**Kick-off: servo motor range**

A brand that sells servo drives to machine builders wants motors under its own label, built by us under contract. It needs three sizes of AC servo motor, each with a holding brake and an incremental encoder: 20,000 of each size a year.

They replace motors on existing machines, so these sizes are fixed (mm):

| | Small | Middle | Large |
|---|---|---|---|
| Square flange | 110 | 130 | 145 |
| Pilot, 5 high | 95 | 110 | 130 |
| Bolt circle | 130, M8 | 145, M8 | 165, M10 |
| Shaft | 19 x 55 | 22 x 57 | 28 x 78 |
| Key width | 6 | 6 | 8 |
| Rated / peak N m | 4 / 12 | 7.7 / 22 | 19 / 47 |
| r/min | 3000 | 2500 | 1500 |
| Drive, rated / peak A | 5 / 16 | 7.5 / 22 | 12 / 30 |
| Side load, mid-shaft, N | 600 | 900 | 1500 |
| Longest behind flange face | 205 | 230 | 310 |

- A third of the side load also acts along the shaft. Bearings last 8,000 h at rated speed.
- The drive gives 220 V and 24 V, and reads 2500 lines, index and commutation tracks as 5 V pairs.
- With power off, the brake holds 1.5 times rated torque.
- Cogging stays under 2 % of rated torque.
- Air reaches 40 C, with oil mist and no forced cooling. The body is IP65 with its cables plugged; the shaft sees splashes only.
- The customer's cables end in round connectors: size 28 with 4 and 15 pins, size 12 with 3.
- One fitter lifts any motor: 25 kg at most.
- A repair shop can change the brake and rear bearing with the rotor left in place.

One of each size should cost us no more than 400 dollars together. We are an electric-motor works. Assembly is by hand at benches, and the toolroom can't make separate tools for fittings that all sizes could share.

---

**What the numbers ask**

The flanges, shafts and connectors are given. What remains is to get the torque from a closed, unfanned body within the length, and to carry the side load.

**1. Torque from a short stator**

Permanent magnets turn inside twelve wound teeth.
- Rotors of 62, 76 and 88 mm with stacks of 45, 60 and 100 mm need 14 to 16 kPa of shear at rated torque. For the small one, 4 N m / (2π × 0.031² × 0.045 m³) = 14.7 kPa.
- Its coils of 41 turns at 5 A put 25 kA/m round the bore. With about 1 T in the gap, 25,000 × 1 × 0.87 / 1.41 = 15 kPa. The field is an estimate, to be tested.
- A winding spread over 36 slots turns more smoothly, but its coil heads would stand about 25 mm out of the stack instead of 9. The small motor would grow from 183 to about 215 mm, past its 205.
- Tooth coils are also wound straight onto the stack, which serves the price.

Twelve slots and eight poles cog every 15 degrees. The magnets therefore lie in three or four rows, stepped evenly over those 15 degrees, so that the rows' cogging cancels.

**2. Heat without a fan**

The copper carries just under 8 A/mm² (5 A in 0.9 mm wire). The large motor's windings lose about 180 W hot: 3 × 380 g of copper at 7.6 A/mm². Its open brake adds 45 W (24 V × 1.86 A). A fan would add length and lie in oil mist, so the heat leaves through a finned aluminium housing. I expect the frame near 90 C in 40 C air, to be tested. That burns a bare hand, and without a fan it can't be made cool: before release, the rating label must carry the hot-surface sign, and the instructions must ask for a guard wherever people can reach the motor.

**3. A housing cut from a bar**

The housings are extruded 6063, sawn to 80, 102 and 207 mm.
- A die-cast barrel 207 mm long with 1 degree of draft would change 3.6 mm in radius from end to end.
- Iron loses on weight. The large motor's aluminium parts come to about 3.3 kg; in iron they would add about 5.5 kg and take the estimated 20.5 kg past the 25 kg limit.
- Channels along the corners let the mounting bolts in from behind. They leave 8.4 mm beside an M8 bolt's axis, enough for its washer but not for a ring spanner.

The stator is shrunk in with 0.14 % interference. Aluminium outgrows steel by about 11.5 millionths per kelvin, so the grip lasts to about 140 C. At 170 C the small stator drops in with 0.2 mm of play.

**4. The brake between rotor and rear bearing**

A brake behind the rear bearing is easier to reach, but shortens the bearing span. Under the side load alone, the middle motor's front bearing would fall from 11,000 to about 8,700 h.

Inside, the brake hangs on the rear shield. Its bore is 1 mm larger than the rear bearing, so shield and brake come off together and leave the bearing open to a puller.

On the two smaller motors the rear shield is a cast cup round the brake. The large brake would need a cup about 70 mm deep, so there the extrusion runs on over it.

**5. Bearings and shaft**

The middle motor is the worst case. Its front bearing carries 900 × 181.8 / 138.8 = 1,180 N. A 6205 lasts (14,000 / 1,180)³ = 1,670 million turns, or 11,000 h. The lighter 6005 has the same bore and gives under 7,000 h, too few. The small motor's 6204 gives 21,000 h and the large one's 6207 26,000 h.

These lives are for the side load alone. Along the middle motor's shaft, 300 N from outside and 90 N from the wave washer raise the equivalent load to 0.56 × 1,180 + 1.7 × 390 = 1,324 N. That leaves about 7,900 h, just short of the target. Before release, this motor's 6205 must therefore be ordered from a maker who rates it at 14,800 N instead of 14,000, as SKF does: (14,800 / 1,324)³ = 1,397 million turns, or about 9,300 h. The same sum, with 1.8 for 1.7, gives 941 N and over 13,000 h on the small motor, 2,152 N and about 18,000 h on the large one.

- The front bearing locates the shaft both ways. A steel keeper holds its outer ring, a circlip its inner ring.
- The rear bearing slides in its seat under a wave washer. Over the large motor's 205 mm span, a 70 K rise makes housing and shaft differ by 0.16 mm.
- The shafts are C45. The small one's circlip groove sees 600 N × 34 mm / 673 mm³ = 30 MPa in rotating bending. Even four times as much at the notch stays well below the 250 MPa or so that C45 endures.
- On the large motor the rear bearing's 414 N puts 86 N m on the front joint, under 0.6 kN for each of its four M5 screws.

**6. A plain steel rotor**

The magnets sit on a drum turned from tube. A laminated rotor would need more stations in the stamping dies and another stack to join, and the field in the drum hardly changes as it turns. The price decides for the drum.

Epoxy and 0.25 mm of glass tape hold the magnets. At 3000 r/min they press outward with 85 kPa, which puts about 10 MPa in the tape.

**7. Oil kept out**

- O-rings of 1.5 mm cord lie in counterbores 1.15 mm deep at the three round joints: 23 % squeeze.
- Flat gaskets seal the pedestals and sockets. Collars on the power pedestal limit its gaskets to 20 % and, left bare of paint, earth it.
- An FKM lip seal faces outward at the shaft.

**8. Encoder and leads**

A bought optical encoder sits on the shaft's stub. A thin spring leaf on two raised pads stops its body from turning, yet gives along the shaft. A small board is to turn its tracks into line pairs, but is still drawn without its line drivers.

Power leads lie in a loose turn inside their pedestal, brake leads in hairpins beside the brake, and encoder leads in a loop behind the board. The power and brake sockets can thus be lifted for soldering, and the cover far enough to pull the encoder's plug.

**Making**

- Shields, encoder covers, pedestals: die-cast A380, about 0.5 mm of stock on machined faces.
- Laminations: stamped 0.5 mm sheet, welded along six grooves.
- End insulators: moulded PBT-GF30. Dust caps: moulded LDPE.
- Shafts: turned, milled, hardened at the seal, ground.
- Keepers and balance rings: stamped.
- Gaskets and labels: cut on steel-rule dies.
- Shared by all sizes: pedestals, gaskets, caps, sockets, encoder, board.
- Bought: bearings, brakes, encoders, sockets, magnets, seals, screws, keys, circlips.

**Assembly**

1. Weld the stack, add insulators and liners, wind, wedge, varnish.
2. Heat the housing to 170 C and drop the stator in.
3. Press the drum on the shaft; bond magnets and rings, wind the tape, balance.
4. Fit the front bearing and keeper to the front shield, press in the rotor, add circlip and seal.
5. Guide the rotor into the stator on a fixture; screw down the shield.
6. Fit the brake's hub and circlip, then the rear bearing.
7. Screw the brake to the rear shield, slide both on, and screw down.
8. Fit encoder and board, set the zero to the magnets, close the cover.
9. Wire and fit the sockets; test.

For service, the brake's leads are unsoldered from their socket, then steps 8 to 6 run backwards. A fixture must hold the shaft in line meanwhile, or the magnets pull the rotor against the stator.

**Check against the brief**

- Flanges, shafts, keys, connectors: met; drawn at the brief's sizes, with 4, 15 and 3 pins.
- Length: met; 183, 208 and 278 mm over the cover's screw heads, against 205, 230 and 310.
- Torque within the drive's currents: to be tested; decision 1 sizes only the rated torque. At the same torque per ampere, the large motor's 30 A give 47.5 N m for the 47 asked, so saturation at peak current must be worked out first.
- Speed on 220 V: to be tested; rated power over √3 times rated current gives a back-EMF of 144 to 155 V between lines.
- Side and axial load, 8,000 h: met on the small and large motors, with over 13,000 and about 18,000 h; just missed on the middle one, with about 7,900 h.
- Brake: met by its rating; 2.0, 2.1 and 2.6 times rated torque, where 1.5 is asked.
- Encoder signals: lines, index and commutation tracks met by the encoder's rating; the 5 V pairs not until the board has its drivers.
- Cogging: to be tested. Some ripple under load, perhaps 5 %, will remain.
- 40 C air: to be tested. The encoder is rated to 100 C, close to the expected frame temperature; its own must be worked out with the brake's heat.
- IP65, and splashes at the shaft: to be tested. On the smaller two, the rear spigot is only 1.2 mm thick where it passes the brake's lead channel.
- Mass: met on estimate; 6.7, 10 and 20.5 kg.
- Brake and bearing change: to be tested; the layout allows it, but only with the shaft held in a fixture.
- 400 dollars, at 20,000 of each size a year: not costed; quotes and bench times are still needed. Tooth coils, the plain drum, die castings and shared fittings serve it.

One trade-off remains at the front bearing. It sits directly in aluminium, which saves a steel insert, but a 70 K rise frees the 0.01 mm press fit. The bearing therefore stands 0.2 mm proud, so that the keeper still clamps it. The model still lacks the encoder board's line drivers, the hot-surface sign on the rating label, the call for a guard in the instructions and the middle motor's 6205 rated at 14,800 N.

design.py (build123d, millimetres) builds the pieces and their assembly, and ends with product, the parts list, where each made piece names the folder of its shop programs. Its other words: bodies: what moves as one, the first standing still; joins: how the copies of a body hold; joints: a tree, each at 0 in the pose drawn; cables: drawn only; order: each copy with the way it comes from, and how far; show: about six seconds of the product at work; stands: false if it is held, hung or bolted down; mounted: what a wall, door or bench holds; yearly: how many are made in a year; spec: the ratings, loads, sizes and flows of such a product; drives: what moves each axis. Part 1 of 3:

FILE: design.py
"""AC servo motors of frames 110, 130 and 150, each with holding brake and incremental encoder.

A motor's own z runs along its shaft, from the flange face to the rear; its own y points up.
"""
import functools
import math
from dataclasses import dataclass

from build123d import *


# ---- Castings and fits
STOCK = 0.5  # on cast faces that are machined
DRAFT = 1
WALL = 4
WEB = 3
THIN_WALL = 2.2  # spigots, and rims round cored pockets
LEAD_IN = 0.5
SPIGOT_PLAY = 0.04  # on diameter
STATOR_STRAIN = 0.0014  # interference over diameter: the housing grips up to 140 C, and is heated to 170 C, no more, to take the stator
DRUM_STRAIN = 0.0012  # interference over diameter
BEARING_GRIP = 0.01  # on diameter: both journals are m5, the front seat is M6, and both bearings have C3 clearance for it
KEEPER_NIP = 0.2  # the front bearing stands proud of its boss by more than its width can lack, so that the keeper clamps it
KEY_GRIP = 0.02  # keyways are P9
HUB_SLIDE = 0.02  # the brake's hub goes on by hand
BEARING_SLIDE = 0.02  # the rear seat is H7, so that the outer ring follows the wave washer
THREADS = {2: (0.4, 2.4), 2.5: (0.45, 2.9), 3: (0.5, 3.4), 4: (0.7, 4.5), 5: (0.8, 5.5), 6: (1, 6.6)}  # pitch, clearance hole

# ---- Front shield
PILOT_HIGH = 5
DIAGONAL = 45  # of the mounting holes, the ribs and the cover's screws
HOLE_CHAMFER, EDGE_BREAK = 0.4, 0.3
RECESS_FLOOR = 3
RIB_WIDE, RIB_HIGH, RIB_BLEND = 3.5, 2.5, 1.2
SPIGOT = 4
SEAL_WIDE, SEAL_SUNK, SEAL_LUGS = 7, 0.5, 6
KEEPER_BOSS = 3.5  # radius
KEEPER_ANGLES = (90, 210, 330)
KEEPER_TAP = (3, 9, 11)  # thread, tapped and drilled depth
CORD, CORD_DEEP, CORD_WIDE = 1.5, 1.15, 2  # O-ring and its counterbore

# ---- Housing
FIN = 2
FIN_DEEP = 4.5
GROOVE_WIDE, GROOVE_DEEP = 1.8, 2.2
FLUTE = 1.4  # fine grooves in the corner channels
BODY_TAP = (14, 18)  # tapped and drilled depth
LEAD_HOLE, BRAKE_HOLE = 14, 10
EARTH_AT = (-7, -7)  # from the power socket's axis; the top is kept free of paint under the pedestal

# ---- Stator and rotor
SHEET = 0.5
SLOTS, POLES = 12, 8
SLOT_MOUTH = 2.5  # the coils leave a lane as wide down each slot, for the winding needle
LINER, WEDGE = 0.25, 0.35
WELD_GROOVE, WELD_ANGLES = (4, 1), range(45, 360, 60)  # width and depth in each sheet's rim, behind every other tooth
INSULATOR_PLATE = 3  # liners and wedges run through it: this is the creepage from wire to core
PEG, PEG_HOLE = 2.1, 2.5  # the play takes up the moulding's scatter from peg to peg, and the varnish fills it
PEG_ANGLES = (15, 135, 255)
PHASE_ANGLES = {"U": 75, "W": 135, "V": 105}  # each phase's first tooth
LINK_WIRE, LEAD_WIRE = 1.6, 2.2
POLE_COVER = 0.8
SKEW = 360 / math.lcm(SLOTS, POLES)  # the magnet rows are stepped evenly over one cog, so that their cogging cancels
BAND = 0.25
RING_THICK = 2
KEY_TURN = -120
END_THREAD, END_THREAD_DEEP = 6, 14
SHOULDER_AT = -PILOT_HIGH - 1  # a pulley stops here, clear of the pilot and the hub
UNDERCUT = (1.5, 0.2)  # at the shoulder's root: width and depth
LAND_RELIEF = 0.2  # on diameter, where a bearing of the seal's size passes over the lip's track
STUB, STUB_THREAD, STUB_THREAD_DEEP = 9, 4, 11

# ---- Rear shield and encoder cover
PLATFORM_WIDE = 43
COVER_SEAT = 3.5  # round seat between the cup's end and the cover
CUP_FIN, CUP_BLEND = 3.2, 0.8
LEAD_CHANNEL, CHANNEL_WALL = 16, 1.2  # the spigot runs on over it, as the O-ring's inner wall
MOUNT_RELIEF = 1.5  # room for the spring mount to flex
BRAKE_SCREW_ANGLE = 22.5
BRAKE_LIP = 2.5  # round the brake's pilot, on each post
BRAKE_PIN, BRAKE_PIN_ANGLE = (3, 4), 247.5  # lets the brake on only with its leads at the top
COVER_LONG, COVER_END = 42, 3.5
MOUNT_SPAN = 57  # screws of the encoder's spring mount
MOUNT_PAD, MOUNT_PAD_HIGH = 7, 1  # the mount lies on these two alone, and so yields both ways along the shaft
MOUNT_TAP, COVER_TAP = (3, 6, 8), (4, 9, 10.5)  # thread, tapped and drilled depth
PLATFORM_TAP, TOWER_TAP = (2.5, 8, 14), (3, 8, 10)  # for the sockets' screws

# ---- Sockets, pedestals, caps and labels
PEDESTAL, PEDESTAL_HIGH, PEDESTAL_ROOM = 37.5, 23, 30.5
SMALL_PEDESTAL, SMALL_PEDESTAL_HIGH, SMALL_PEDESTAL_ROOM = 24, 14.5, 14
SOCKET_FLANGE, SOCKET_PITCH, SOCKET_THICK = 37, 28.5, 2.5  # size 28 round connector
SOCKET_NECK, SOCKET_BARREL, SOCKET_HIGH = 31.5, 32, 21.5
SMALL_FLANGE, SMALL_PITCH, SMALL_THICK = 23, 16, 2  # size 12 round connector
SMALL_BARREL, SMALL_HIGH = 16.5, 11
CUP_DROP, SMALL_CUP_DROP = 10, 7  # solder cups below the flange
POWER_PINS = {"U": (7, 0), "V": (-7, 0), "W": (0, 7), "earth": (0, -7)}
ENCODER_PINS = [(4 * column, 5 * row) for column in range(-2, 3) for row in (-1, 0, 1)]
BRAKE_PINS = [(-2, 0), (2, 0), (0, -3.2)]
SOCKET_WASHERS = 1.4  # plain and spring washer together
TOOTHED_WASHER = (8, 4.3, 0.5)  # DIN 6798 A, between the earth tag and the housing: outside, hole, thickness
EARTH_TAG, EARTH_BARREL = (12, 0.8), (3.9, 5)  # DIN 46234: from its hole to its mouth, thickness; diameter and length of the crimp
GASKET, GASKET_FITTED = 1, 0.85
THICK_GASKET = 1.5  # on both ends of the power pedestal
STOP, STOP_HIGH = 7, 1.2  # unpainted collars round its screws: they set the squeeze, and earth it
POWER_SEAT = PEDESTAL_HIGH + 2 * STOP_HIGH
LARGE_GASKET = (39, 4, 29, SOCKET_PITCH, THREADS[3][1])  # square, corner, opening, pitch and size of its holes
PEDESTAL_GASKET = (*LARGE_GASKET[:4], STOP + 0.2)
SMALL_GASKET = (25.2, 3, 13, SMALL_PITCH, 3)
CAP_BRIM, CAP_HIGH, CAP_WALL, CAP_SKIRT, CAP_STUD = 38.5, 13, 1.5, 1, 2.5
NIB, NIB_AT, NIB_ARC = 0.3, 8.5, 12  # four snap into the socket's thread, so far under its mouth, where the skirt gives: 30 N to pull off
CHAIN_PITCH, CHAIN_BOW = 2.9, (-105, -90, -65, -35, -5, 25, 55, 70, 60, 35, 10)  # the heading of each link that lies slack on the cap
BUSH_WALL, BUSH_RIB = 0.8, 0.2
LEAD_BUSH, BRAKE_BUSH = 6, 9  # lengths
TAG_THICK, TAG_EYE = 0.4, (24.5, 3.6)  # the chain's tag: its eye from the socket's axis, and above the flange
LABEL, BRAKE_LABEL, LABEL_CORNER, FILM = (39, 28), (34, 8), 2, 0.2

# ---- Brake, encoder and board
BRAKE_GAP, BRAKE_SLEEVE, BRAKE_BACK = 0.25, 6, 11.5
SPLINES, SPLINE_WIDE, SPLINE_HIGH, SPLINE_PLAY = 16, 4, 1.5, 0.06
ENCODER_D, ENCODER_HIGH, ENCODER_HUB = 46, 14, 13
HUB_HEX, HUB_TOP = 8, 22  # the hub ends in a hexagon above the board, by which it is turned to the magnets and held
HUB_SCREW = (STUB_THREAD, 20, 2.8)  # DIN 7984: thread, length, head
MOUNT_THICK, MOUNT_TRIM = 0.3, 10  # degrees each way in its slots
BOARD_D, BOARD_HOLE, BOARD_THICK, BOARD_Z = 46, 10, 1.6, 16
BOARD_SCREWS = [(-15.5, 11), (15.5, 11), (0, -19.5)]
HEADER_PINS = [(2 * k - 7, -13.5) for k in range(8)]
PLUG_AT, PLUG_SIZE = (0, 15), (17, 8, 2.9)

# ---- Standard parts
BEARINGS = {6203: (17, 40, 12), 6204: (20, 47, 14), 6205: (25, 52, 15), 6207: (35, 72, 17)}  # bore, outside, width
BEARING_GRAMS = {6203: (17, 48), 6204: (28, 78), 6205: (35, 93), 6207: (75, 215)}  # inner ring; outer ring with balls and seals
WAVE_WASHERS = {6203: (39.6, 33.2, 0.5, 1.9, 3.2, 70), 6204: (46.6, 39.2, 0.6, 2.2, 3.6, 90), 6205: (51.6, 43.5, 0.6, 2.4, 4.2, 100)}  # outside, inside, sheet, working and free height, N
CIRCLIPS = {  # DIN 471: thickness, groove, width, lug, gap
    20: (1.2, 19, 2.6, 4, 3.6), 22: (1.2, 21, 2.8, 4.2, 3.6), 25: (1.2, 23.9, 3, 4.4, 4.2),
    28: (1.5, 26.6, 3.2, 4.7, 4.2), 32: (1.5, 30.3, 3.6, 5.2, 5), 35: (1.5, 33, 3.9, 5.6, 5)}
KEYS = {6: (6, 3.5, 2.8), 8: (7, 4, 3.3), 10: (8, 5, 3.3)}  # DIN 6885 by width: height, depth in the shaft, depth in the hub


@dataclass(frozen=True)
class Frame:
    """The sizes of one motor."""

    name: str
    at: tuple
    square: float
    corner: float
    flange: float
    bolt_circle: float
    bolt_hole: float
    pilot: float
    recess: float
    hub: float
    hub_face: float
    screw: int  # body screws
    screw_circle: float
    screw_angle: float
    counterbore: tuple  # diameter, depth
    front_screw: int  # length
    housing_end: float
    arm: float  # half the width of a finned face
    channel: float  # where the corner channel's floor begins; it clears a mounting bolt's ISO 7089 washer
    arm_round: float
    fins: tuple  # from the middle of a side
    grooves: tuple  # from the middle of the top
    power_at: float
    brake_at: float
    cover_at: float
    cover_d: float
    tower: float  # the encoder socket's seat above the axis
    cup_fins: tuple
    block: float  # length of the rear shield's top block
    lug: float  # height of its other three screw seats
    label_at: float
    brake_label_at: float
    chain_turn: float
    shaft: float
    shaft_out: float
    key: tuple  # width, length
    seal: tuple  # bore, outside
    front_bearing: int
    front_bearing_at: float
    keeper_circle: float
    keeper: tuple  # thickness, rim outside the screws
    rear_bearing: int
    stator: float
    stack_at: float
    stack: float
    tooth: float
    slot: tuple  # from the axis to the slot's two ends, along a tooth
    coil_high: float
    winding: tuple  # turns a coil, strands, wire, grams a phase
    rotor: float
    gap: float
    magnet: float
    magnet_rows: int
    drum_bore: float  # its seat is the front bearing's shoulder, and no smaller than that asks
    brake: tuple  # diameter, length
    brake_plates: tuple  # front plate, disc, armature
    brake_hub: tuple  # bore, outside, length; its seat is the rear bearing's shoulder likewise
    brake_key: tuple
    brake_screw: tuple  # thread, length
    brake_rating: tuple  # N m, A
    rating: tuple  # rated and peak N m, r/min, rated A
    shaft_load: float  # N across the shaft's end

    half = property(lambda m: m.square / 2)
    housing_long = property(lambda m: m.housing_end - m.flange)
    rear_bore = property(lambda m: m.stator - 2)
    stack_end = property(lambda m: m.stack_at + m.stack)
    stator_rim = property(lambda m: round(m.stator * (1 + STATOR_STRAIN), 2))
    stator_bore = property(lambda m: m.rotor + 2 * m.gap)
    drum = property(lambda m: m.rotor - 2 * (BAND + m.magnet))
    drum_seat = property(lambda m: round(m.drum_bore * (1 + DRUM_STRAIN), 3))
    drum_hub = property(lambda m: m.drum_bore + 12)
    collar = property(lambda m: m.drum_bore + 4)
    lead_level = property(lambda m: m.stack_end + m.coil_high + 3.2)
    lead_hole_at = property(lambda m: m.stack_end + LEAD_HOLE / 2)
    land = property(lambda m: m.seal[0] - LAND_RELIEF * (m.seal[0] == BEARINGS[m.front_bearing][0]))
    seal_at = property(lambda m: m.hub_face + SEAL_SUNK)
    keeper_at = property(lambda m: m.front_bearing_at + BEARINGS[m.front_bearing][2])
    boss_at = property(lambda m: m.keeper_at - KEEPER_NIP)
    cover_bore = property(lambda m: m.cover_d - 2 * WALL)
    cover_circle = property(lambda m: m.cover_d - 17)
    brake_circle = property(lambda m: m.cover_d - 19)
    brake_pilot = property(lambda m: m.cover_d - 7)
    brake_bore = property(lambda m: BEARINGS[m.rear_bearing][1] + 1)  # the brake comes off with the rear shield, over the bearing
    mount_at = property(lambda m: m.cover_at + SPIGOT)
    encoder_at = property(lambda m: m.mount_at + MOUNT_PAD_HIGH)
    washer_floor = property(lambda m: m.mount_at - MOUNT_RELIEF - 3)
    washer_at = property(lambda m: m.washer_floor - WAVE_WASHERS[m.rear_bearing][3])
    rear_bearing_at = property(lambda m: m.washer_at - BEARINGS[m.rear_bearing][2])
    brake_back = property(lambda m: m.rear_bearing_at - 0.6)
    brake_front = property(lambda m: m.brake_back - m.brake[1])
    key_at = property(lambda m: -m.shaft_out + 5 + m.key[1] / 2)
    brake_key_at = property(lambda m: m.brake_front + m.brake_hub[2] / 2)
    shaft_end = property(lambda m: m.encoder_at + ENCODER_HIGH - 3)
    has_cup = property(lambda m: bool(m.cup_fins))
    lug_screw = property(lambda m: 5 * round((m.lug + 11) / 5))
    block_screw = property(lambda m: 5 * round((m.block + 11) / 5))


F110 = Frame(
    name="110", at=(0, 0, 0),
    square=110, corner=9, flange=12, bolt_circle=130, bolt_hole=9, pilot=95, recess=88, hub=47, hub_face=-5,
    screw=5, screw_circle=113, screw_angle=31.5, counterbore=(9, 6.5), front_screw=16,
    housing_end=92, arm=36, channel=44, arm_round=1, fins=(0, 5.5, 10.5, 15.5, 20, 24, 28, 31.5, 35), grooves=(24, 28, 32),
    power_at=73.5, brake_at=119.5, cover_at=137.5, cover_d=77, tower=55, cup_fins=(-11, -5.5, 0, 5.5, 11, 16.5, 22, 27.5), block=25, lug=19,
    label_at=34, brake_label_at=0, chain_turn=45, shaft=19, shaft_out=55, seal=(20, 40),
    key=(6, 32), front_bearing=6204, front_bearing_at=6.5, keeper_circle=54.5, keeper=(2, 3.75), rear_bearing=6203,
    stator=100, stack_at=28, stack=45, tooth=8.5, slot=(33, 44), coil_high=9, winding=(41, 1, 0.9, 130),
    rotor=62, gap=0.5, magnet=4, magnet_rows=3, drum_bore=27,
    brake=(85, 33), brake_plates=(3, 5, 4), brake_hub=(22, 32, 18), brake_key=(6, 14), brake_screw=(4, 25),
    brake_rating=(8, 0.6), rating=(4, 12, 3000, 5), shaft_load=600)
F130 = Frame(
    name="130", at=(-139.5, -0.5, -1.5),
    square=130, corner=16, flange=12, bolt_circle=145, bolt_hole=9, pilot=110, recess=98, hub=50, hub_face=-4,
    screw=6, screw_circle=131, screw_angle=30, counterbore=(11, 8), front_screw=16,
    housing_end=114, arm=41.5, channel=49, arm_round=2, fins=(0, 5.5, 11, 16, 21, 26, 30.5, 35, 39.5), grooves=(23.5, 28, 32.5, 37),
    power_at=95, brake_at=136.5, cover_at=163, cover_d=77, tower=64, cup_fins=(-18.5, -12, -5.5, 1, 7.5, 14, 20.5, 27, 33.5), block=19, lug=19,
    label_at=43.5, brake_label_at=153.5, chain_turn=-45, shaft=22, shaft_out=57, seal=(25, 40),
    key=(6, 32), front_bearing=6205, front_bearing_at=7, keeper_circle=61, keeper=(2, 4), rear_bearing=6204,
    stator=118, stack_at=31, stack=60, tooth=10.5, slot=(40.2, 51.5), coil_high=10, winding=(32, 1, 1.12, 195),
    rotor=76, gap=0.6, magnet=4, magnet_rows=3, drum_bore=32,
    brake=(103, 37), brake_plates=(4, 6, 5), brake_hub=(28, 39, 24), brake_key=(8, 20), brake_screw=(4, 30),
    brake_rating=(16, 0.92), rating=(7.7, 22, 2500, 7.5), shaft_load=900)
F150 = Frame(
    name="150", at=(-298, 7.5, -2.5),
    square=145, corner=15, flange=15, bolt_circle=165, bolt_hole=11, pilot=130, recess=115, hub=60, hub_face=-3,
    screw=5, screw_circle=148, screw_angle=30, counterbore=(9, 7), front_screw=20,
    housing_end=222, arm=44, channel=57.5, arm_round=2.5, fins=(0, 5, 10, 15, 20, 24.5, 29, 33, 37, 41), grooves=(22, 26, 30, 34),
    power_at=142, brake_at=200.5, cover_at=232.5, cover_d=90, tower=69, cup_fins=(), block=9, lug=9,
    label_at=82, brake_label_at=217.5, chain_turn=45, shaft=28, shaft_out=78, seal=(32, 52),
    key=(8, 50), front_bearing=6207, front_bearing_at=9, keeper_circle=79.5, keeper=(2.5, 4.25), rear_bearing=6205,
    stator=134, stack_at=38, stack=100, tooth=12, slot=(46.5, 58.5), coil_high=11, winding=(26, 2, 1, 380),
    rotor=88, gap=0.7, magnet=4.5, magnet_rows=4, drum_bore=43,
    brake=(120, 52), brake_plates=(5, 7, 7), brake_hub=(32, 44, 26), brake_key=(10, 22), brake_screw=(5, 30),
    brake_rating=(50, 1.86), rating=(19, 47, 1500, 12), shaft_load=1500)
FRAMES = (F110, F130, F150)

UP = (Align.CENTER, Align.CENTER, Align.MIN)
DOWN = (Align.CENTER, Align.CENTER, Align.MAX)
SLOPE = math.tan(math.radians(DRAFT))


# ---- Sketches and patterns that several pieces share
def polar(r, angle):
    return (r * math.cos(math.radians(angle)), r * math.sin(math.radians(angle)))


def four(circle, angle):
    return [polar(circle / 2, angle + 90 * k) for k in range(4)]


def corners(pitch):
    return [(x * pitch / 2, y * pitch / 2) for x, y in ((1, 1), (-1, 1), (-1, -1), (1, -1))]


def tap_drill(d):
    return round(d - THREADS[d][0], 2)


def outline(points, plane=Plane.XY):
    """A face through corners; a third number rounds that corner."""
    area = sum(a[0] * b[1] - b[0] * a[1] for a, b in zip(points, [*points[1:], points[0]]))
    with BuildSketch(plane) as sketch:
        Polygon(*[p[:2] for p in (points if area > 0 else points[::-1])], align=None)
        for radius in {p[2] for p in points if len(p) > 2}:
            fillet([sketch.vertices().sort_by_distance((*p[:2], 0))[0] for p in points if p[2:] == (radius,)], radius)
    return sketch.sketch


def section(points):
    """Half a round piece's section, from (r, z) corners."""
    return outline(points, Plane.XZ)


def sharp_corners(sketch):
    def is_sharp(corner):
        a, b = [edge.tangent_at(t) for edge in sketch.edges() for t in (0, 1) if (edge @ t - corner.center()).length < 1e-4]
        return abs(a.dot(b)) < 0.999

    return sketch.vertices().filter_by(is_sharp)


def tapped_hole(d, deep, drilled):
    """A tapped hole from z = 0 down, with its tap drill's further depth and point."""
    r = tap_drill(d) / 2
    with BuildPart() as hole:
        revolve(section([(0, 0), (d / 2, 0), (d / 2, -deep), (r, -deep), (r, -drilled), (0, -drilled - 0.36 * r)]), Axis.Z)
    return hole.part


def on_top(y, z):
    """The seat of a socket: its own z points up, its own y to the front."""
    return Location((0, y, z), (-90, 0, 0))


def cross(m):
    """The corners of the housing's outline: a square with a channel behind each mounting hole."""
    quarter = [(m.half, m.arm, m.arm_round), (m.channel, m.arm, 3), (m.arm, m.channel, 3), (m.arm, m.half, m.arm_round)]
    return [(c * x - s * y, s * x + c * y, r) for c, s in ((1, 0), (0, 1), (-1, 0), (0, -1)) for x, y, r in quarter]


def socket_room(plane, boss):
    """The room under a large socket, with a boss at each screw."""
    with BuildSketch(plane) as room:
        Rectangle(PEDESTAL_ROOM, PEDESTAL_ROOM)
        with Locations(*corners(SOCKET_PITCH)):
            Circle(boss, mode=Mode.SUBTRACT)
        fillet(room.vertices(), 1.5)
    return room.sketch


# ---- Front shield
def front_shield_cuts(m):
    """The turned faces, as (r, z) in the order in which a tool meets them."""
    bearing, seal, spigot = (BEARINGS[m.front_bearing][1] - BEARING_GRIP) / 2, m.seal[1] / 2, (m.stator - SPIGOT_PLAY) / 2
    reach, seal_floor, end = math.ceil(m.half * math.sqrt(2)), m.seal_at + SEAL_WIDE, m.flange + SPIGOT
    return {
        "pilot": [(m.recess / 2 - 1, -PILOT_HIGH), (m.pilot / 2 - LEAD_IN, -PILOT_HIGH), (m.pilot / 2, LEAD_IN - PILOT_HIGH), (m.pilot / 2, 0), (reach, 0)],
        "seal": [(m.hub / 2 + 1, m.hub_face), (seal + 0.3, m.hub_face), (seal, m.hub_face + 0.8), (seal, seal_floor), (seal - 3, seal_floor)],
        "spigot": [(m.stator / 2 - THIN_WALL - 1, end), (spigot - LEAD_IN, end), (spigot, end - LEAD_IN), (spigot, m.flange), (reach, m.flange)],
        "bearing": [(m.keeper_circle / 2 + 5, m.boss_at), (bearing + LEAD_IN, m.boss_at), (bearing, m.boss_at - LEAD_IN), (bearing, m.front_bearing_at), (seal - 3, m.front_bearing_at)],
    }


def flange_pockets(m):
    """Cored from behind, outside the O-ring's land, between the bosses of screws and bolts."""
    land, rim, boss = m.stator / 2 + CORD_WIDE + 0.2, m.half - 1.8, m.bolt_hole / 2 + 3.5
    with BuildSketch() as pockets:
        RectangleRounded(2 * rim, 2 * rim, m.corner - 1.8)
        Circle(land, mode=Mode.SUBTRACT)
        with PolarLocations(m.half, 4):
            Rectangle(m.half, 2 * math.sqrt(land**2 - (rim - 3) ** 2), mode=Mode.SUBTRACT)
        with PolarLocations(m.bolt_circle / 2, 4, start_angle=DIAGONAL):
            Circle(boss, mode=Mode.SUBTRACT)
            Rectangle(m.half, 3, mode=Mode.SUBTRACT)
            if polar(m.bolt_circle / 2, DIAGONAL)[0] + boss + 1.5 > rim:  # the boss reaches the rim
                for turn in (-45, 45):
                    Rectangle(2 * boss, 2 * boss, rotation=turn, align=(Align.MIN, Align.CENTER), mode=Mode.SUBTRACT)
        for k in range(4):
            with Locations(Rot(0, 0, 90 * k) * Pos(polar(m.screw_circle / 2, m.screw_angle)) * Pos(5, 0)):
                SlotCenterToCenter(10, m.counterbore[0] + 3.5, mode=Mode.SUBTRACT)
                Rectangle(20, (m.counterbore[0] + 3.5) / 2, align=(Align.CENTER, Align.MAX), mode=Mode.SUBTRACT)
        fillet(sharp_corners(pockets.sketch_local), 1)
    return pockets.sketch


def pocket_core(pocket, deep):
    """Hangs from z = 0, with draft."""
    with BuildPart() as core:
        extrude(pocket, deep, dir=(0, 0, -1))
        draft(core.faces().filter_by(Plane.XY, reverse=True), Plane.XY, -2 * DRAFT)
    return core.part


@functools.cache
def front_shield_casting(m):
    bearing, seal, lip = BEARINGS[m.front_bearing][1] / 2, m.seal[1] / 2, m.seal[1] / 2 - 2
    front, back, web = -STOCK, m.flange + STOCK, RECESS_FLOOR + WEB
    boss, ring, spigot, rim = bearing + WALL - STOCK, m.stator / 2 - THIN_WALL, m.stator / 2 + STOCK, m.half - 2
    step = m.recess / 2 + WEB - 0.5  # where there is room, the inside follows the recess's wall
    trough = [(step, web, 1), (step + 0.5, WEB - STOCK, 1), (ring - 0.4, WEB - STOCK, 1)] if ring - step > 3 else [(ring - 0.3, web, 0.8)]
    with BuildPart() as casting:
        with BuildSketch(Plane.XY.offset(back)):
            RectangleRounded(m.square + 2 * STOCK * SLOPE, m.square + 2 * STOCK * SLOPE, m.corner)
        extrude(amount=front - back, taper=DRAFT)
        Cylinder(rim - 0.5, 3 * m.flange, mode=Mode.SUBTRACT)
        revolve(section([
            (rim, front), (m.pilot / 2 + STOCK + 0.2, front), (m.pilot / 2 + STOCK, front - PILOT_HIGH), (m.recess / 2, front - PILOT_HIGH),
            (m.recess / 2 - 0.5, RECESS_FLOOR, 2), (m.hub / 2 + 0.5, RECESS_FLOOR, 1.5), (m.hub / 2, m.hub_face - STOCK),
            (seal - STOCK, m.hub_face - STOCK), (seal - STOCK - 0.4, m.seal_at + SEAL_WIDE - STOCK, 0.5), (lip + 0.2, m.seal_at + SEAL_WIDE - STOCK),
            (lip, m.front_bearing_at + STOCK), (bearing - STOCK - 0.4, m.front_bearing_at + STOCK, 0.5), (bearing - STOCK, m.boss_at + STOCK),
            (boss - 0.6, m.boss_at + STOCK), (boss, web, 1.5), *trough, (ring, back + SPIGOT),
            (spigot, back + SPIGOT), (spigot + 0.2, back), (rim, back)]), Axis.Z)
        with Locations((0, 0, back)):
            add([pocket_core(pocket, back - RECESS_FLOOR) for pocket in flange_pockets(m).faces()], mode=Mode.SUBTRACT)
        flank = [(RIB_WIDE / 2 - 0.3, RECESS_FLOOR - RIB_HIGH, RIB_BLEND), (RIB_WIDE / 2 + 0.15, RECESS_FLOOR + 0.1, RIB_BLEND), (RIB_WIDE, RECESS_FLOOR + 0.1), (RIB_WIDE, RECESS_FLOOR + 1)]
        rib = outline([*flank, *[(-y, *rest) for y, *rest in flank[::-1]]], Plane.YZ.offset(m.hub / 2 - 1))
        for angle in range(DIAGONAL, 360, 90):  # ribs in the recess
            extrude(Rot(0, 0, angle) * rib, (m.recess - m.hub) / 2 + 2, dir=(*polar(1, angle), 0))
        with BuildSketch(Plane.XY.offset(web - 1)):  # ribs inside
            with PolarLocations(boss - 1.5, 4, start_angle=DIAGONAL):
                Rectangle((step if len(trough) > 1 else ring + 3) - boss, WEB, align=(Align.MIN, Align.CENTER))
        extrude(amount=6, taper=3)
        with BuildSketch(Plane.XY.offset(web - 1)):  # bosses for the keeper's screws
            with PolarLocations(m.keeper_circle / 2, 3, start_angle=KEEPER_ANGLES[0]):
                Circle(KEEPER_BOSS)
                Rectangle(3, 2 * KEEPER_BOSS, align=(Align.MAX, Align.CENTER))
        extrude(amount=m.boss_at + STOCK - web + 1, taper=1.5)
        with Locations(*[(x, y, front) for x, y in four(m.bolt_circle, DIAGONAL)]):  # cored for the drill
            Cone(m.bolt_hole / 2 - 0.4, m.bolt_hole / 2 - 0.9, back - front, align=UP, mode=Mode.SUBTRACT)
        with Locations(*[(x, y, front) for x, y in four(m.screw_circle, m.screw_angle)]):
            Cone(m.screw / 2, m.screw / 2 - 0.5, back - front, align=UP, mode=Mode.SUBTRACT)
            Cone(m.counterbore[0] / 2 - 0.4, m.counterbore[0] / 2 - 0.7, m.counterbore[1], align=UP, mode=Mode.SUBTRACT)
    return casting.part


def stock_beyond(cut, way, inside=False):
    """What a turning tool takes off a casting: the metal between a finished face and the air on its way side."""
    far = way * max(way * z for _, z in cut) + 2 * way
    closing = [(0, cut[-1][1]), (0, far)] if inside else [(cut[-1][0], far)]
    return section([*cut, *closing, (cut[0][0], far)])


def front_shield(m):
    cuts = front_shield_cuts(m)
    with BuildPart() as shield:
        add(front_shield_casting(m))
        revolve(stock_beyond(cuts["pilot"], -1), Axis.Z, mode=Mode.SUBTRACT)  # pilot and face of the standard flange
        revolve(stock_beyond(cuts["seal"], -1, inside=True), Axis.Z, mode=Mode.SUBTRACT)
        revolve(stock_beyond(cuts["spigot"], 1), Axis.Z, mode=Mode.SUBTRACT)
        revolve(stock_beyond(cuts["bearing"], 1, inside=True), Axis.Z, mode=Mode.SUBTRACT)
        for z in (0, m.flange):  # both rims of the flange are broken
            face = shield.faces().filter_by(Plane.XY).filter_by_position(Axis.Z, z - 0.01, z + 0.01).sort_by(SortBy.AREA)[-1]
            chamfer(face.outer_wire().edges(), EDGE_BREAK)
        with Locations(*four(m.bolt_circle, DIAGONAL)):
            Cylinder(m.bolt_hole / 2, m.flange, align=UP, mode=Mode.SUBTRACT)
        with Locations(*[mouth for x, y in four(m.bolt_circle, DIAGONAL) for mouth in (Pos(x, y, 0), Location((x, y, m.flange), (180, 0, 0)))]):
            Cone(m.bolt_hole / 2 + HOLE_CHAMFER, m.bolt_hole / 2 - HOLE_CHAMFER, 2 * HOLE_CHAMFER, align=UP, mode=Mode.SUBTRACT)
        with Locations(*four(m.screw_circle, m.screw_angle)):
            Cylinder(THREADS[m.screw][1] / 2, m.flange, align=UP, mode=Mode.SUBTRACT)
            Cylinder(m.counterbore[0] / 2, m.counterbore[1], align=UP, mode=Mode.SUBTRACT)
            Cone(m.counterbore[0] / 2 + EDGE_BREAK, m.counterbore[0] / 2 - EDGE_BREAK, 2 * EDGE_BREAK, align=UP, mode=Mode.SUBTRACT)
        with Locations(*[(*polar(m.keeper_circle / 2, angle), m.boss_at) for angle in KEEPER_ANGLES]):
            add(tapped_hole(*KEEPER_TAP), mode=Mode.SUBTRACT)
    return shield.part


def make_front_shield_110():
    return front_shield(F110)


def make_front_shield_130():
    return front_shield(F130)


def make_front_shield_150():
    return front_shield(F150)


def keeper_sizes(m):
    """Outside and inside diameter: the plate bears on the bearing's outer ring alone."""
    return m.keeper_circle + 2 * m.keeper[1], BEARINGS[m.front_bearing][1] - 7


def bearing_keeper(m):
    outside, inside = keeper_sizes(m)
    with BuildPart() as keeper:
        with BuildSketch():
            Circle(outside / 2)
            Circle(inside / 2, mode=Mode.SUBTRACT)
            with Locations(*[polar(m.keeper_circle / 2, angle) for angle in KEEPER_ANGLES]):
                Circle(THREADS[3][1] / 2, mode=Mode.SUBTRACT)
        extrude(amount=m.keeper[0])
    return keeper.part


def make_bearing_keeper_110():
    return bearing_keeper(F110)


def make_bearing_keeper_130():
    return bearing_keeper(F130)


def make_bearing_keeper_150():
    return bearing_keeper(F150)


# ---- Housing: z = 0 is its front end
@functools.cache
def housing_profile(m):
    """The extruded section, without its bore."""
    screw_x, screw_y = polar(m.screw_circle / 2, m.screw_angle)
    with BuildSketch() as profile:
        add(outline(cross(m)))
        for low, high in zip(m.fins, m.fins[1:]):  # between the side fins, as deep as bore and screws allow
            y, wide = (low + high) / 2, high - low - FIN
            floor = max(math.sqrt((m.stator / 2 + 3) ** 2 - y**2), m.half - FIN_DEEP)
            if abs(y - screw_y) < m.screw / 2 + 2:
                floor = max(floor, screw_x + m.screw / 2 + 2)
            with Locations(*[(side * (floor + 5), level * y) for side in (-1, 1) for level in (-1, 1)]):
                RectangleRounded(10, wide, 0.7, mode=Mode.SUBTRACT)
        with Locations(*[(side * x, level * (m.half - GROOVE_DEEP + 5)) for x in m.grooves for side in (-1, 1) for level in (-1, 1)]):
            RectangleRounded(GROOVE_WIDE, 10, 0.7, mode=Mode.SUBTRACT)
        fillet([v for v in profile.vertices() if (abs(abs(v.X) - m.half) < 1e-6 and abs(v.Y) < m.fins[-1] - 0.5) or (abs(abs(v.Y) - m.half) < 1e-6 and abs(v.X) < m.grooves[-1] + 1)], 0.5)
        middle, wall = (m.arm + m.channel) / 2, (m.channel + m.half - m.arm_round) / 2 + 0.5
        flutes = [(middle + 2.2 * k, middle - 2.2 * k) for k in (-1, 0, 1)] + [p for k in (-1.6, 1.6) for p in ((m.arm, wall + k), (wall + k, m.arm))]
        with Locations(*[(side * x, level * y) for x, y in flutes for side in (-1, 1) for level in (-1, 1)]):
            Circle(FLUTE / 2, mode=Mode.SUBTRACT)
    return profile.sketch


def housing_cuts(m):
    """The two bores, each from its own end: O-ring seat, lead-in, and the stator's shoulder."""
    front, rear, shoulder, end = m.stator / 2, m.rear_bore / 2, m.stack_end - m.flange, m.housing_long
    return {
        "stator": [(front + CORD_WIDE, 0), (front + CORD_WIDE, CORD_DEEP), (front + 0.3, CORD_DEEP), (front, CORD_DEEP + 0.6), (front, shoulder), (rear, shoulder)],
        "rear": [(rear + CORD_WIDE, end), (rear + CORD_WIDE, end - CORD_DEEP), (rear + 0.3, end - CORD_DEEP), (rear, end - CORD_DEEP - 0.6), (rear, shoulder)],
    }


def housing_top_holes(m):
    """x, z, diameter, and whether it is tapped, of each hole through the top wall."""
    power, brake = m.power_at - m.flange, m.brake_at - m.flange
    holes = [(0, m.lead_hole_at - m.flange, LEAD_HOLE, False), (EARTH_AT[0], power + EARTH_AT[1], 4, True)]
    holes += [(x, power + z, 4, True) for x, z in corners(SOCKET_PITCH)]
    if not m.has_cup:
        holes += [(0, brake, BRAKE_HOLE, False), *[(x, brake + z, 2.5, True) for x, z in corners(SMALL_PITCH)]]
    return holes


def housing(m):
    cuts = housing_cuts(m)
    with BuildPart() as tube:
        extrude(housing_profile(m), m.housing_long)
        revolve(section([(0, 0), *cuts["stator"], *cuts["rear"][-2::-1], (0, m.housing_long)]), Axis.Z, mode=Mode.SUBTRACT)
        with Locations(*[place for x, y in four(m.screw_circle, m.screw_angle) for place in (Location((x, y, 0), (180, 0, 0)), Pos(x, y, m.housing_long))]):
            add(tapped_hole(m.screw, *BODY_TAP), mode=Mode.SUBTRACT)
        with BuildSketch(Plane(on_top(m.half, 0))):
            for x, z, d, _ in housing_top_holes(m):
                with Locations((x, -z)):
                    Circle(d / 2)
        extrude(amount=-14, mode=Mode.SUBTRACT)
    return tube.part


def make_housing_110():
    return housing(F110)


def make_housing_130():
    return housing(F130)


def make_housing_150():
    return housing(F150)


# ---- Rear shield: z = 0 is the face that meets the housing
def rear_shield_cuts(m):
    """The turned faces, as (r, z) in the order in which a tool meets them."""
    spigot, cover = (m.rear_bore - SPIGOT_PLAY) / 2, (m.cover_bore - SPIGOT_PLAY) / 2
    bearing, pilot = (BEARINGS[m.rear_bearing][1] + BEARING_SLIDE) / 2, (m.brake_pilot + SPIGOT_PLAY) / 2
    seat, mount, floor, back = (z - m.housing_end for z in (m.cover_at, m.mount_at, m.washer_floor, m.brake_back))
    return {
        "spigot": [(m.rear_bore / 2 - THIN_WALL - 1, -SPIGOT), (spigot - LEAD_IN, -SPIGOT), (spigot, LEAD_IN - SPIGOT), (spigot, 0), (math.ceil(math.hypot(m.half + 2, m.arm)) + 1, 0)],
        "bearing": [(m.cover_d / 2, back - BRAKE_LIP), (pilot + LEAD_IN, back - BRAKE_LIP), (pilot, back - BRAKE_LIP + LEAD_IN), (pilot, back),
                    (bearing + LEAD_IN, back), (bearing, back + LEAD_IN), (bearing, floor), (bearing - 6, floor)],
        "cover": [(MOUNT_SPAN / 2 - 7, mount + MOUNT_PAD_HIGH), (cover - LEAD_IN - MOUNT_PAD_HIGH, mount + MOUNT_PAD_HIGH), (cover, mount - LEAD_IN), (cover, seat), (m.cover_d / 2 + 1, seat)],
    }


def rear_lugs(m):
    """x, y and the height of the seat of each body screw; the second stands in the top block."""
    return [(x, y, m.block if k == 1 else m.lug) for k, (x, y) in enumerate(four(m.screw_circle, m.screw_angle))]


def block_core(m, side, inner, outer, r, mouth, floor):
    """A pocket between the radius r and the top of the block, from x = inner to outer."""
    with BuildPart() as core:
        for z in (mouth, floor):
            draft = abs(z - mouth) * SLOPE
            left, right, top = inner + draft, outer - draft, m.half - THIN_WALL - draft
            with BuildSketch(Plane.XY.offset(z)):
                add(outline([(side * x, y, 1) for x, y in (*[(x, math.sqrt((r + draft) ** 2 - x**2)) for x in (left, right)], (right, top), (left, top))]))
        loft()
    return core.part


def block_cores(m):
    """Those from the joint face, outside the O-ring's land, and those from behind."""
    cup, land, wall, end = m.rear_bore / 2 + 0.6, m.rear_bore / 2 + CORD_WIDE + 0.3, PLATFORM_WIDE / 2, m.cover_at - COVER_SEAT - m.housing_end
    front = [block_core(m, side, 12, wall - 2, land, -STOCK, 15) for side in (-1, 1)]
    rear = [block_core(m, side, 11, wall - 2.5, cup, end, 15 + WEB) for side in (-1, 1)]
    return front, [*rear, block_core(m, 1, wall + 1, m.arm - 2.5, cup + 1, m.block, WEB)]


def blended_rib(sketch, long, draft):
    """A block or fin along the cup, rounded at its free end."""
    with BuildPart() as rib:
        extrude(sketch, long, taper=draft)
        fillet(rib.faces().sort_by(Axis.Z)[-1].edges(), CUP_BLEND)
    return rib.part


@functools.cache
def rear_shield_casting(m):
    bearing, spigot, cover = BEARINGS[m.rear_bearing][1] / 2, m.rear_bore / 2 + STOCK, m.cover_bore / 2 + STOCK
    seat, mount, floor, back = (z - m.housing_end for z in (m.cover_at, m.mount_at, m.washer_floor, m.brake_back))
    end, cup, ring, relief = seat - COVER_SEAT, m.rear_bore / 2 + 0.5, m.rear_bore / 2 - THIN_WALL, MOUNT_SPAN / 2 - 6
    plate, lip = WALL if m.has_cup else end, WAVE_WASHERS[m.rear_bearing][1] / 2 - 1
    with BuildPart() as casting:
        extrude(outline(cross(m), Plane.XY.offset(-STOCK)), plate + STOCK, taper=DRAFT)
        with BuildSketch(mode=Mode.PRIVATE) as lug:
            Rectangle(m.square, 2 * m.screw + 1.5, rotation=m.screw_angle, align=(Align.MIN, Align.CENTER))
            Rectangle(m.square - 0.4, 2 * m.arm - 0.4, mode=Mode.INTERSECT)
            Circle(ring, mode=Mode.SUBTRACT)
            fillet(lug.vertices().filter_by(lambda v: math.hypot(v.X, v.Y) > ring + 1), m.arm_round)
        for k in range(4):  # lugs for the body screws
            if k != 1 or not m.has_cup:
                extrude(Pos(0, 0, 1) * Rot(0, 0, 90 * k) * lug.sketch, m.lug - 1, taper=DRAFT)
        if m.has_cup:
            for wide, long, stock, corner in ((2 * m.arm - 0.2, m.block, 0.5, 2 * m.arm_round), (PLATFORM_WIDE, end - 0.5, 0.7, 2)):  # top block, and the brake socket's platform
                with BuildSketch(Plane.XY.offset(-STOCK), mode=Mode.PRIVATE) as block:
                    with Locations((0, m.half + stock)):
                        RectangleRounded(wide, m.half - m.arm + 4, corner, align=(Align.CENTER, Align.MAX))
                add(blended_rib(block.sketch, long + STOCK, DRAFT / 2))
            for y in m.cup_fins:
                tip = min(math.sqrt((cup + 4) ** 2 - y**2), m.half - 0.6)
                with BuildSketch(Plane.XY.offset(1), mode=Mode.PRIVATE) as fin:
                    with Locations((tip - 6, -y)):
                        SlotOverall(12, CUP_FIN)
                with PolarLocations(0, 2):
                    add(blended_rib(fin.sketch, end - 4, 0.75))
        Cylinder(ring + 1, 6 * end, mode=Mode.SUBTRACT)
        outside = [(cup + 1, 1), (cup + 0.2, 2), (cup - 0.5, end, 2)] if m.has_cup else [(cup + 1, end)]
        revolve(section([
            (ring, -SPIGOT - STOCK), (spigot, -SPIGOT - STOCK), (spigot + 0.2, -STOCK), (cup + 1, -STOCK), *outside,
            (m.cover_d / 2 + 0.2, end, 1), (m.cover_d / 2, seat + STOCK), (cover + 0.2, seat + STOCK), (cover, mount),
            (relief + 0.2, mount), (relief, mount - MOUNT_RELIEF), (lip, mount - MOUNT_RELIEF), (lip + 0.2, floor - STOCK),
            (bearing - STOCK - 0.4, floor - STOCK, 0.5), (bearing - STOCK, back - STOCK), (bearing + 3, back - STOCK), (bearing + 3.5, seat - 2, 0.8),
            (cover - 2.4, seat - 2, 0.8), (cover - 2.1, end - WALL, 0.8), (ring - 0.9, end - WALL, 2)]), Axis.Z)
        with BuildSketch(Plane.XY.offset(seat - 1)):  # ribs from the bearing's boss, whose outer ends stand on as lips round the brake's pilot
            with PolarLocations(bearing + 1, 4, start_angle=BRAKE_SCREW_ANGLE):
                Rectangle(m.cover_d / 2 - bearing - 1.5, 2 * m.brake_screw[0] - 1, align=(Align.MIN, Align.CENTER))
        extrude(amount=back - BRAKE_LIP - STOCK - seat + 1, taper=1.5)
        with Locations((0, 0, back - STOCK)):
            Cone(m.brake_pilot / 2 - STOCK + 0.3, m.brake_pilot / 2 - STOCK + 0.1, BRAKE_LIP + 1, align=DOWN, mode=Mode.SUBTRACT)
        with BuildSketch(Plane.XY.offset(seat - 1)):  # posts that carry the brake, and one for its pin
            with PolarLocations(m.brake_circle / 2, 4, start_angle=BRAKE_SCREW_ANGLE):
                Circle(m.brake_screw[0] + 0.7)
            with PolarLocations(m.brake_circle / 2, 1, start_angle=BRAKE_PIN_ANGLE):
                Circle(BRAKE_PIN[0] + 1.2)
                Rectangle(m.brake_circle / 2 - bearing - 1, 2 * BRAKE_PIN[0], align=(Align.MAX, Align.CENTER))
        extrude(amount=back - STOCK - seat + 1, taper=1.5)
        with Locations((*polar(m.brake_circle / 2, BRAKE_PIN_ANGLE), back - STOCK)):
            Cone(BRAKE_PIN[0] / 2 + 0.35, BRAKE_PIN[0] / 2 + 0.05, BRAKE_PIN[1] + 1.5, align=UP, mode=Mode.SUBTRACT)
        with Locations(*[(x, y, back - STOCK) for x, y in four(m.brake_circle, BRAKE_SCREW_ANGLE)]):  # cored for the drill
            Cone(m.brake_screw[0] / 2, m.brake_screw[0] / 2 - 0.5, mount - back + 2 * STOCK, align=UP, mode=Mode.SUBTRACT)
        with BuildSketch(Plane.XY.offset(seat - 1)):  # bosses under the spring mount's screws
            with PolarLocations(MOUNT_SPAN / 2, 2):
                Circle(3.4)
                Rectangle(max(MOUNT_SPAN / 2 - bearing - 1, 1), 5, align=(Align.MAX, Align.CENTER))
        extrude(amount=-5.5, taper=3)
        with Locations(*[(side * MOUNT_SPAN / 2, 0, mount) for side in (-1, 1)]):  # pads on which the mount lies
            Cone(MOUNT_PAD / 2 + 0.2, MOUNT_PAD / 2, MOUNT_PAD_HIGH + STOCK, align=UP)
        with Locations(*[(x, y, -STOCK) for x, y in four(m.screw_circle, m.screw_angle)]):  # cored for the drill
            Cone(m.screw / 2 - 0.5, m.screw / 2, m.block + STOCK, align=UP, mode=Mode.SUBTRACT)
        if m.has_cup:  # the block is cored to even walls, and has a channel for the brake's leads
            for cores in block_cores(m):
                add(cores, mode=Mode.SUBTRACT)
            with Locations((*rear_lugs(m)[1][:2], -STOCK)):
                Cone(m.screw - 0.8, m.screw - 1.3, m.block - WALL + STOCK, align=UP, mode=Mode.SUBTRACT)
            with BuildSketch(Plane.XY.offset(-SPIGOT - STOCK)):
                Circle(m.rear_bore / 2 - CHANNEL_WALL)
                Rectangle(LEAD_CHANNEL, m.half, align=(Align.CENTER, Align.MIN), mode=Mode.INTERSECT)
                Circle(ring - 3, mode=Mode.SUBTRACT)
            extrude(amount=SPIGOT + end - WALL - 2, taper=DRAFT, mode=Mode.SUBTRACT)
    return casting.part


def rear_shield(m):
    cuts, mount = rear_shield_cuts(m), m.mount_at - m.housing_end
    with BuildPart() as shield:
        add(rear_shield_casting(m))
        revolve(stock_beyond(cuts["spigot"], -1), Axis.Z, mode=Mode.SUBTRACT)
        revolve(stock_beyond(cuts["bearing"], -1, inside=True), Axis.Z, mode=Mode.SUBTRACT)
        revolve(stock_beyond(cuts["cover"], 1), Axis.Z, mode=Mode.SUBTRACT)
        with Locations(*four(m.screw_circle, m.screw_angle)):
            Cylinder(THREADS[m.screw][1] / 2, m.block, align=UP, mode=Mode.SUBTRACT)
        with Locations(*[(x, y, mount) for x, y in four(m.brake_circle, BRAKE_SCREW_ANGLE)]):
            CounterSinkHole(THREADS[m.brake_screw[0]][1] / 2, 1.12 * m.brake_screw[0], m.mount_at - m.brake_back + 1, 90)
        with Locations(*[(x, y, mount) for x, y in four(m.cover_circle, DIAGONAL)]):
            Cylinder(COVER_TAP[0] / 2, COVER_TAP[1], align=DOWN, mode=Mode.SUBTRACT)
        with Locations(*[(side * MOUNT_SPAN / 2, 0, mount + MOUNT_PAD_HIGH) for side in (-1, 1)]):
            add(tapped_hole(*MOUNT_TAP), mode=Mode.SUBTRACT)
        if m.has_cup:
            with Locations(on_top(m.half, m.brake_at - m.housing_end)):
                Box(m.square, m.square, 5, align=UP, mode=Mode.SUBTRACT)  # milled seat of the brake socket's pedestal
                Cylinder(BRAKE_HOLE / 2, 14, align=DOWN, mode=Mode.SUBTRACT)
                with Locations(*corners(SMALL_PITCH)):
                    add(tapped_hole(*PLATFORM_TAP), mode=Mode.SUBTRACT)
    return shield.part


def make_rear_shield_110():
    return rear_shield(F110)


def make_rear_shield_130():
    return rear_shield(F130)


def make_rear_shield_150():
    return rear_shield(F150)


# ---- Encoder cover: z = 0 is its joint face
def encoder_cover_cuts(m):
    bore = m.cover_bore / 2
    return {"bore": [(bore + CORD_WIDE, 0), (bore + CORD_WIDE, CORD_DEEP), (bore + 0.3, CORD_DEEP), (bore, CORD_DEEP + 0.6), (bore, SPIGOT + 0.5), (bore - 1.5, SPIGOT + 0.5)]}


def cover_room(m):
    """The inside of the cover's cup, as cast."""
    bore = m.cover_bore / 2 - STOCK
    with BuildPart() as room:
        revolve(section([(0, -STOCK), (bore, -STOCK), (bore - 0.9, COVER_LONG - COVER_END, 2), (0, COVER_LONG - COVER_END)]), Axis.Z)
    return room.part


def tower_room(m):
    """The way down from the encoder socket, which a slide forms."""
    with BuildPart() as room:
        extrude(socket_room(Plane(on_top(m.tower, PEDESTAL / 2)), 3.3), -(m.tower - 24), taper=DRAFT)
    return room.part


@functools.cache
def encoder_cover_casting(m):
    r, wide, foot = m.cover_d / 2, PEDESTAL / 2 + 0.4, SPIGOT + MOUNT_PAD_HIGH + 1
    with BuildPart() as casting:
        revolve(section([(0, -STOCK), (r, -STOCK), (r - 0.8, COVER_LONG, 3), (0, COVER_LONG)]), Axis.Z)
        tower = outline([(-wide, -STOCK), (wide, -STOCK), (wide - 0.7, PEDESTAL, 3), (0.7 - wide, PEDESTAL, 3)], Plane.XZ.offset(-m.tower))
        extrude(tower, m.tower - 25, dir=(0, -1, 0))
        add(cover_room(m), mode=Mode.SUBTRACT)
        add(tower_room(m), mode=Mode.SUBTRACT)
        with BuildSketch(Plane.XY.offset(COVER_LONG - 2)):  # bosses for the cover's screws, which end above the spring mount
            with PolarLocations(m.cover_circle / 2, 4, start_angle=DIAGONAL):
                Circle(5.4)
                Rectangle(5.8, 10.8, align=(Align.MIN, Align.CENTER))
        extrude(amount=foot + 2 - COVER_LONG, taper=DRAFT)
        with Locations(*[(x, y, foot) for x, y in four(m.cover_circle, DIAGONAL)]):
            Cone(2.9, THREADS[4][1] / 2, COVER_LONG - foot, align=UP, mode=Mode.SUBTRACT)
    return casting.part


def encoder_cover(m):
    cut = encoder_cover_cuts(m)["bore"]
    with BuildPart() as cover:
        add(encoder_cover_casting(m))
        Cylinder(m.square, 2, align=DOWN, mode=Mode.SUBTRACT)
        revolve(stock_beyond(cut, -1, inside=True), Axis.Z, mode=Mode.SUBTRACT)
        with Locations(on_top(m.tower, PEDESTAL / 2)):
            with Locations(*corners(SOCKET_PITCH)):
                add(tapped_hole(*TOWER_TAP), mode=Mode.SUBTRACT)
    return cover.part


def make_encoder_cover_110():
    return encoder_cover(F110)


def make_encoder_cover_130():
    return encoder_cover(F130)


def make_encoder_cover_150():
    return encoder_cover(F150)


# ---- Stator
HALF_PITCH = math.pi / SLOTS


def beside_tooth(u, v):
    """A point u along a tooth and v beside it, in the frame of the slot that lies along x."""
    return (u * math.cos(HALF_PITCH) + v * math.sin(HALF_PITCH), v * math.cos(HALF_PITCH) - u * math.sin(HALF_PITCH))


def slot_corners(m, inset=0, mouth=True):
    """One slot along x, between parallel teeth; inset is the thickness of a lining."""
    near, far, side = m.slot[0] + inset, m.slot[1] - inset, m.tooth / 2 + inset
    lip = (near - SLOT_MOUTH / 2 * math.sin(HALF_PITCH)) / math.cos(HALF_PITCH)
    round_ = 0.6 - inset
    half = [(*beside_tooth(near, side), round_), (*beside_tooth(far, side), round_)]
    half = [(m.stator_bore / 2 - 2, -SLOT_MOUTH / 2), (lip, -SLOT_MOUTH / 2), *half] if mouth else [(lip, -SLOT_MOUTH / 2), *half]
    return [*half, (far / math.cos(HALF_PITCH), 0), *[(p[0], -p[1], *p[2:]) for p in half[::-1]]]


def peg_places(m):
    return [polar(m.slot[1] + 2, angle) for angle in PEG_ANGLES]


def weld_groove(m):
    """In the rim along x: the seam that joins the sheets lies in it, under the housing's bore."""
    r, (wide, deep) = m.stator / 2, WELD_GROOVE
    return [(r + deep, -wide / 2 - deep), (r + deep, wide / 2 + deep), (r - deep, wide / 2 - deep, 0.5), (r - deep, deep - wide / 2, 0.5)]


def lamination(m):
    with BuildPart() as sheet:
        with BuildSketch():
            Circle(m.stator_rim / 2)
            Circle(m.stator_bore / 2, mode=Mode.SUBTRACT)
            with PolarLocations(0, SLOTS):
                add(outline(slot_corners(m)), mode=Mode.SUBTRACT)
            with Locations(*peg_places(m)):  # for the welding jig's pins, then the insulators' pegs
                Circle(PEG_HOLE / 2, mode=Mode.SUBTRACT)
            with Locations(*[Rot(0, 0, angle) for angle in WELD_ANGLES]):
                add(outline(weld_groove(m)), mode=Mode.SUBTRACT)
        extrude(amount=SHEET)
    return sheet.part


def make_lamination_110():
    return lamination(F110)


def make_lamination_130():
    return lamination(F130)


def make_lamination_150():
    return lamination(F150)

def end_insulator(m):
    """Lies on the stack at z = 0, with a tooth along x, and keeps each coil between two cheeks."""
    near, far = m.slot
    with BuildPart() as insulator:
        with BuildSketch():
            Circle(m.rear_bore / 2 - 1)
            RegularPolygon(near - 1.4, SLOTS, major_radius=False, rotation=15, mode=Mode.SUBTRACT)
            with PolarLocations(0, SLOTS, start_angle=15):
                add(outline(slot_corners(m)), mode=Mode.SUBTRACT)
        extrude(amount=INSULATOR_PLATE)
        with BuildSketch(Plane.XY.offset(INSULATOR_PLATE)):
            with PolarLocations(near - 0.7, SLOTS):
                Rectangle(1.3, 2 * (near * math.tan(HALF_PITCH) - 2))
            with PolarLocations(far + 0.8, SLOTS):
                Rectangle(1.5, m.tooth + 5)
        extrude(amount=m.coil_high - INSULATOR_PLATE, taper=0.75)
        with Locations(*[polar(far + 2, angle - PEG_ANGLES[0]) for angle in PEG_ANGLES]):
            Cone(PEG / 2 - 0.1, PEG / 2, 2.5, align=DOWN)
    return insulator.part


def make_end_insulator_110():
    return end_insulator(F110)


def make_end_insulator_130():
    return end_insulator(F130)


def make_end_insulator_150():
    return end_insulator(F150)


def slot_liners(m):
    """Aramid paper round each slot, open at its mouth; it stands out of the stack, which begins at z = 0, through both insulators."""
    with BuildPart() as liners:
        with BuildSketch(Plane.XY.offset(-INSULATOR_PLATE)):
            with PolarLocations(0, SLOTS):
                add(outline(slot_corners(m, 0, mouth=False)))
                add(outline(slot_corners(m, LINER)), mode=Mode.SUBTRACT)
        extrude(amount=m.stack + 2 * INSULATOR_PLATE)
    return liners.part


def slot_wedges(m):
    """Folded aramid, pushed in after winding: the wings lap the liner's lips, the blade parts the slot's two phases."""
    under, side = m.slot[0] + LINER, m.tooth / 2 + LINER + 0.4
    root, tip = (under + WEDGE - WEDGE * math.sin(HALF_PITCH)) / math.cos(HALF_PITCH), (m.slot[1] - LINER - 0.2) / math.cos(HALF_PITCH)
    half = [beside_tooth(under, side), beside_tooth(under + WEDGE, side), (root, -WEDGE), (tip, -WEDGE)]
    with BuildPart() as wedges:
        with BuildSketch(Plane.XY.offset(-INSULATOR_PLATE)):
            with PolarLocations(0, SLOTS):
                add(outline([(under / math.cos(HALF_PITCH), 0), *half, *[(x, -y) for x, y in half[::-1]]]))
        extrude(amount=m.stack + 2 * INSULATOR_PLATE)
    return wedges.part


def coil_tails(m):
    """From the axis to where a coil's wire ends and begins."""
    return m.slot[0] + 1.7, m.slot[1] - 1.7


def phase_winding(m):
    """Four tooth coils in series, the first along x; z = 0 is the stack's front face."""
    window, level = (m.tooth + 2 * LINER, m.stack + 2 * INSULATOR_PLATE), m.stack + m.coil_high + 1
    inner, outer = coil_tails(m)
    with BuildPart() as coil:
        for u in (m.slot[0] + LINER + WEDGE + 0.05, m.slot[1] - 2 * LINER):
            thick = u * math.tan(HALF_PITCH) - SLOT_MOUTH / 2 / math.cos(HALF_PITCH) - window[0] / 2
            with BuildSketch(Plane.YZ.offset(u)):
                with Locations((0, m.stack / 2)):
                    RectangleRounded(window[0] + 2 * thick, window[1] + 2 * thick, thick)
        loft()
        with Locations((0, 0, m.stack / 2)):
            Box(m.stator, *window, mode=Mode.SUBTRACT)
        with Locations((inner, 0, level + 1.2), (outer, 0, level + 1.2)):
            Cylinder(1, m.coil_high - 1, align=DOWN)
    with BuildPart() as winding:
        with PolarLocations(0, SLOTS // 3):
            add(coil.part)
        with Locations((outer, 0, level + 1.2)):  # terminal for the phase's lead
            Cylinder(1, 2.3, align=UP)
        for turn in (0, 90, 180):  # sleeved link to the next coil
            with BuildLine() as link:
                ThreePointArc((*polar(inner, turn), level), (*polar((inner + outer) / 2, turn + 45), level), (*polar(outer, turn + 90), level))
            with BuildSketch(Plane(link.line @ 0, z_dir=link.line % 0)):
                Circle(LINK_WIRE / 2)
            sweep(path=link.line)
    return winding.part


# ---- Rotor
def circlip_groove(d, face):
    """The groove of a DIN 471 ring that lies from z = face on."""
    thick, groove = CIRCLIPS[d][:2]
    return groove / 2, face, face + thick + 0.1


def shaft_steps(m):
    """Diameter, start and end of each step, from the front."""
    front, rear = (BEARINGS[number][0] + BEARING_GRIP for number in (m.front_bearing, m.rear_bearing))
    starts = [(m.shaft, -m.shaft_out), (m.land, SHOULDER_AT), (front, m.seal_at + SEAL_WIDE), (m.drum_seat, m.keeper_at), (m.collar, m.stack_end + RING_THICK),
              (m.brake_hub[0] - HUB_SLIDE, m.brake_front), (rear, m.rear_bearing_at), (STUB, m.washer_at + 1), (0, m.shaft_end)]
    return [(d, z, end) for (d, z), (_, end) in zip(starts, starts[1:])]


def shaft_grooves(m):
    """Radius, start and end of the shoulder's undercut, and of the two DIN 471 grooves."""
    front = BEARINGS[m.front_bearing][0]
    return [(m.shaft / 2 - UNDERCUT[1], SHOULDER_AT - UNDERCUT[0], SHOULDER_AT),
            circlip_groove(front, m.front_bearing_at - CIRCLIPS[front][0] - 0.1), circlip_groove(m.brake_hub[0], m.brake_front + m.brake_hub[2])]
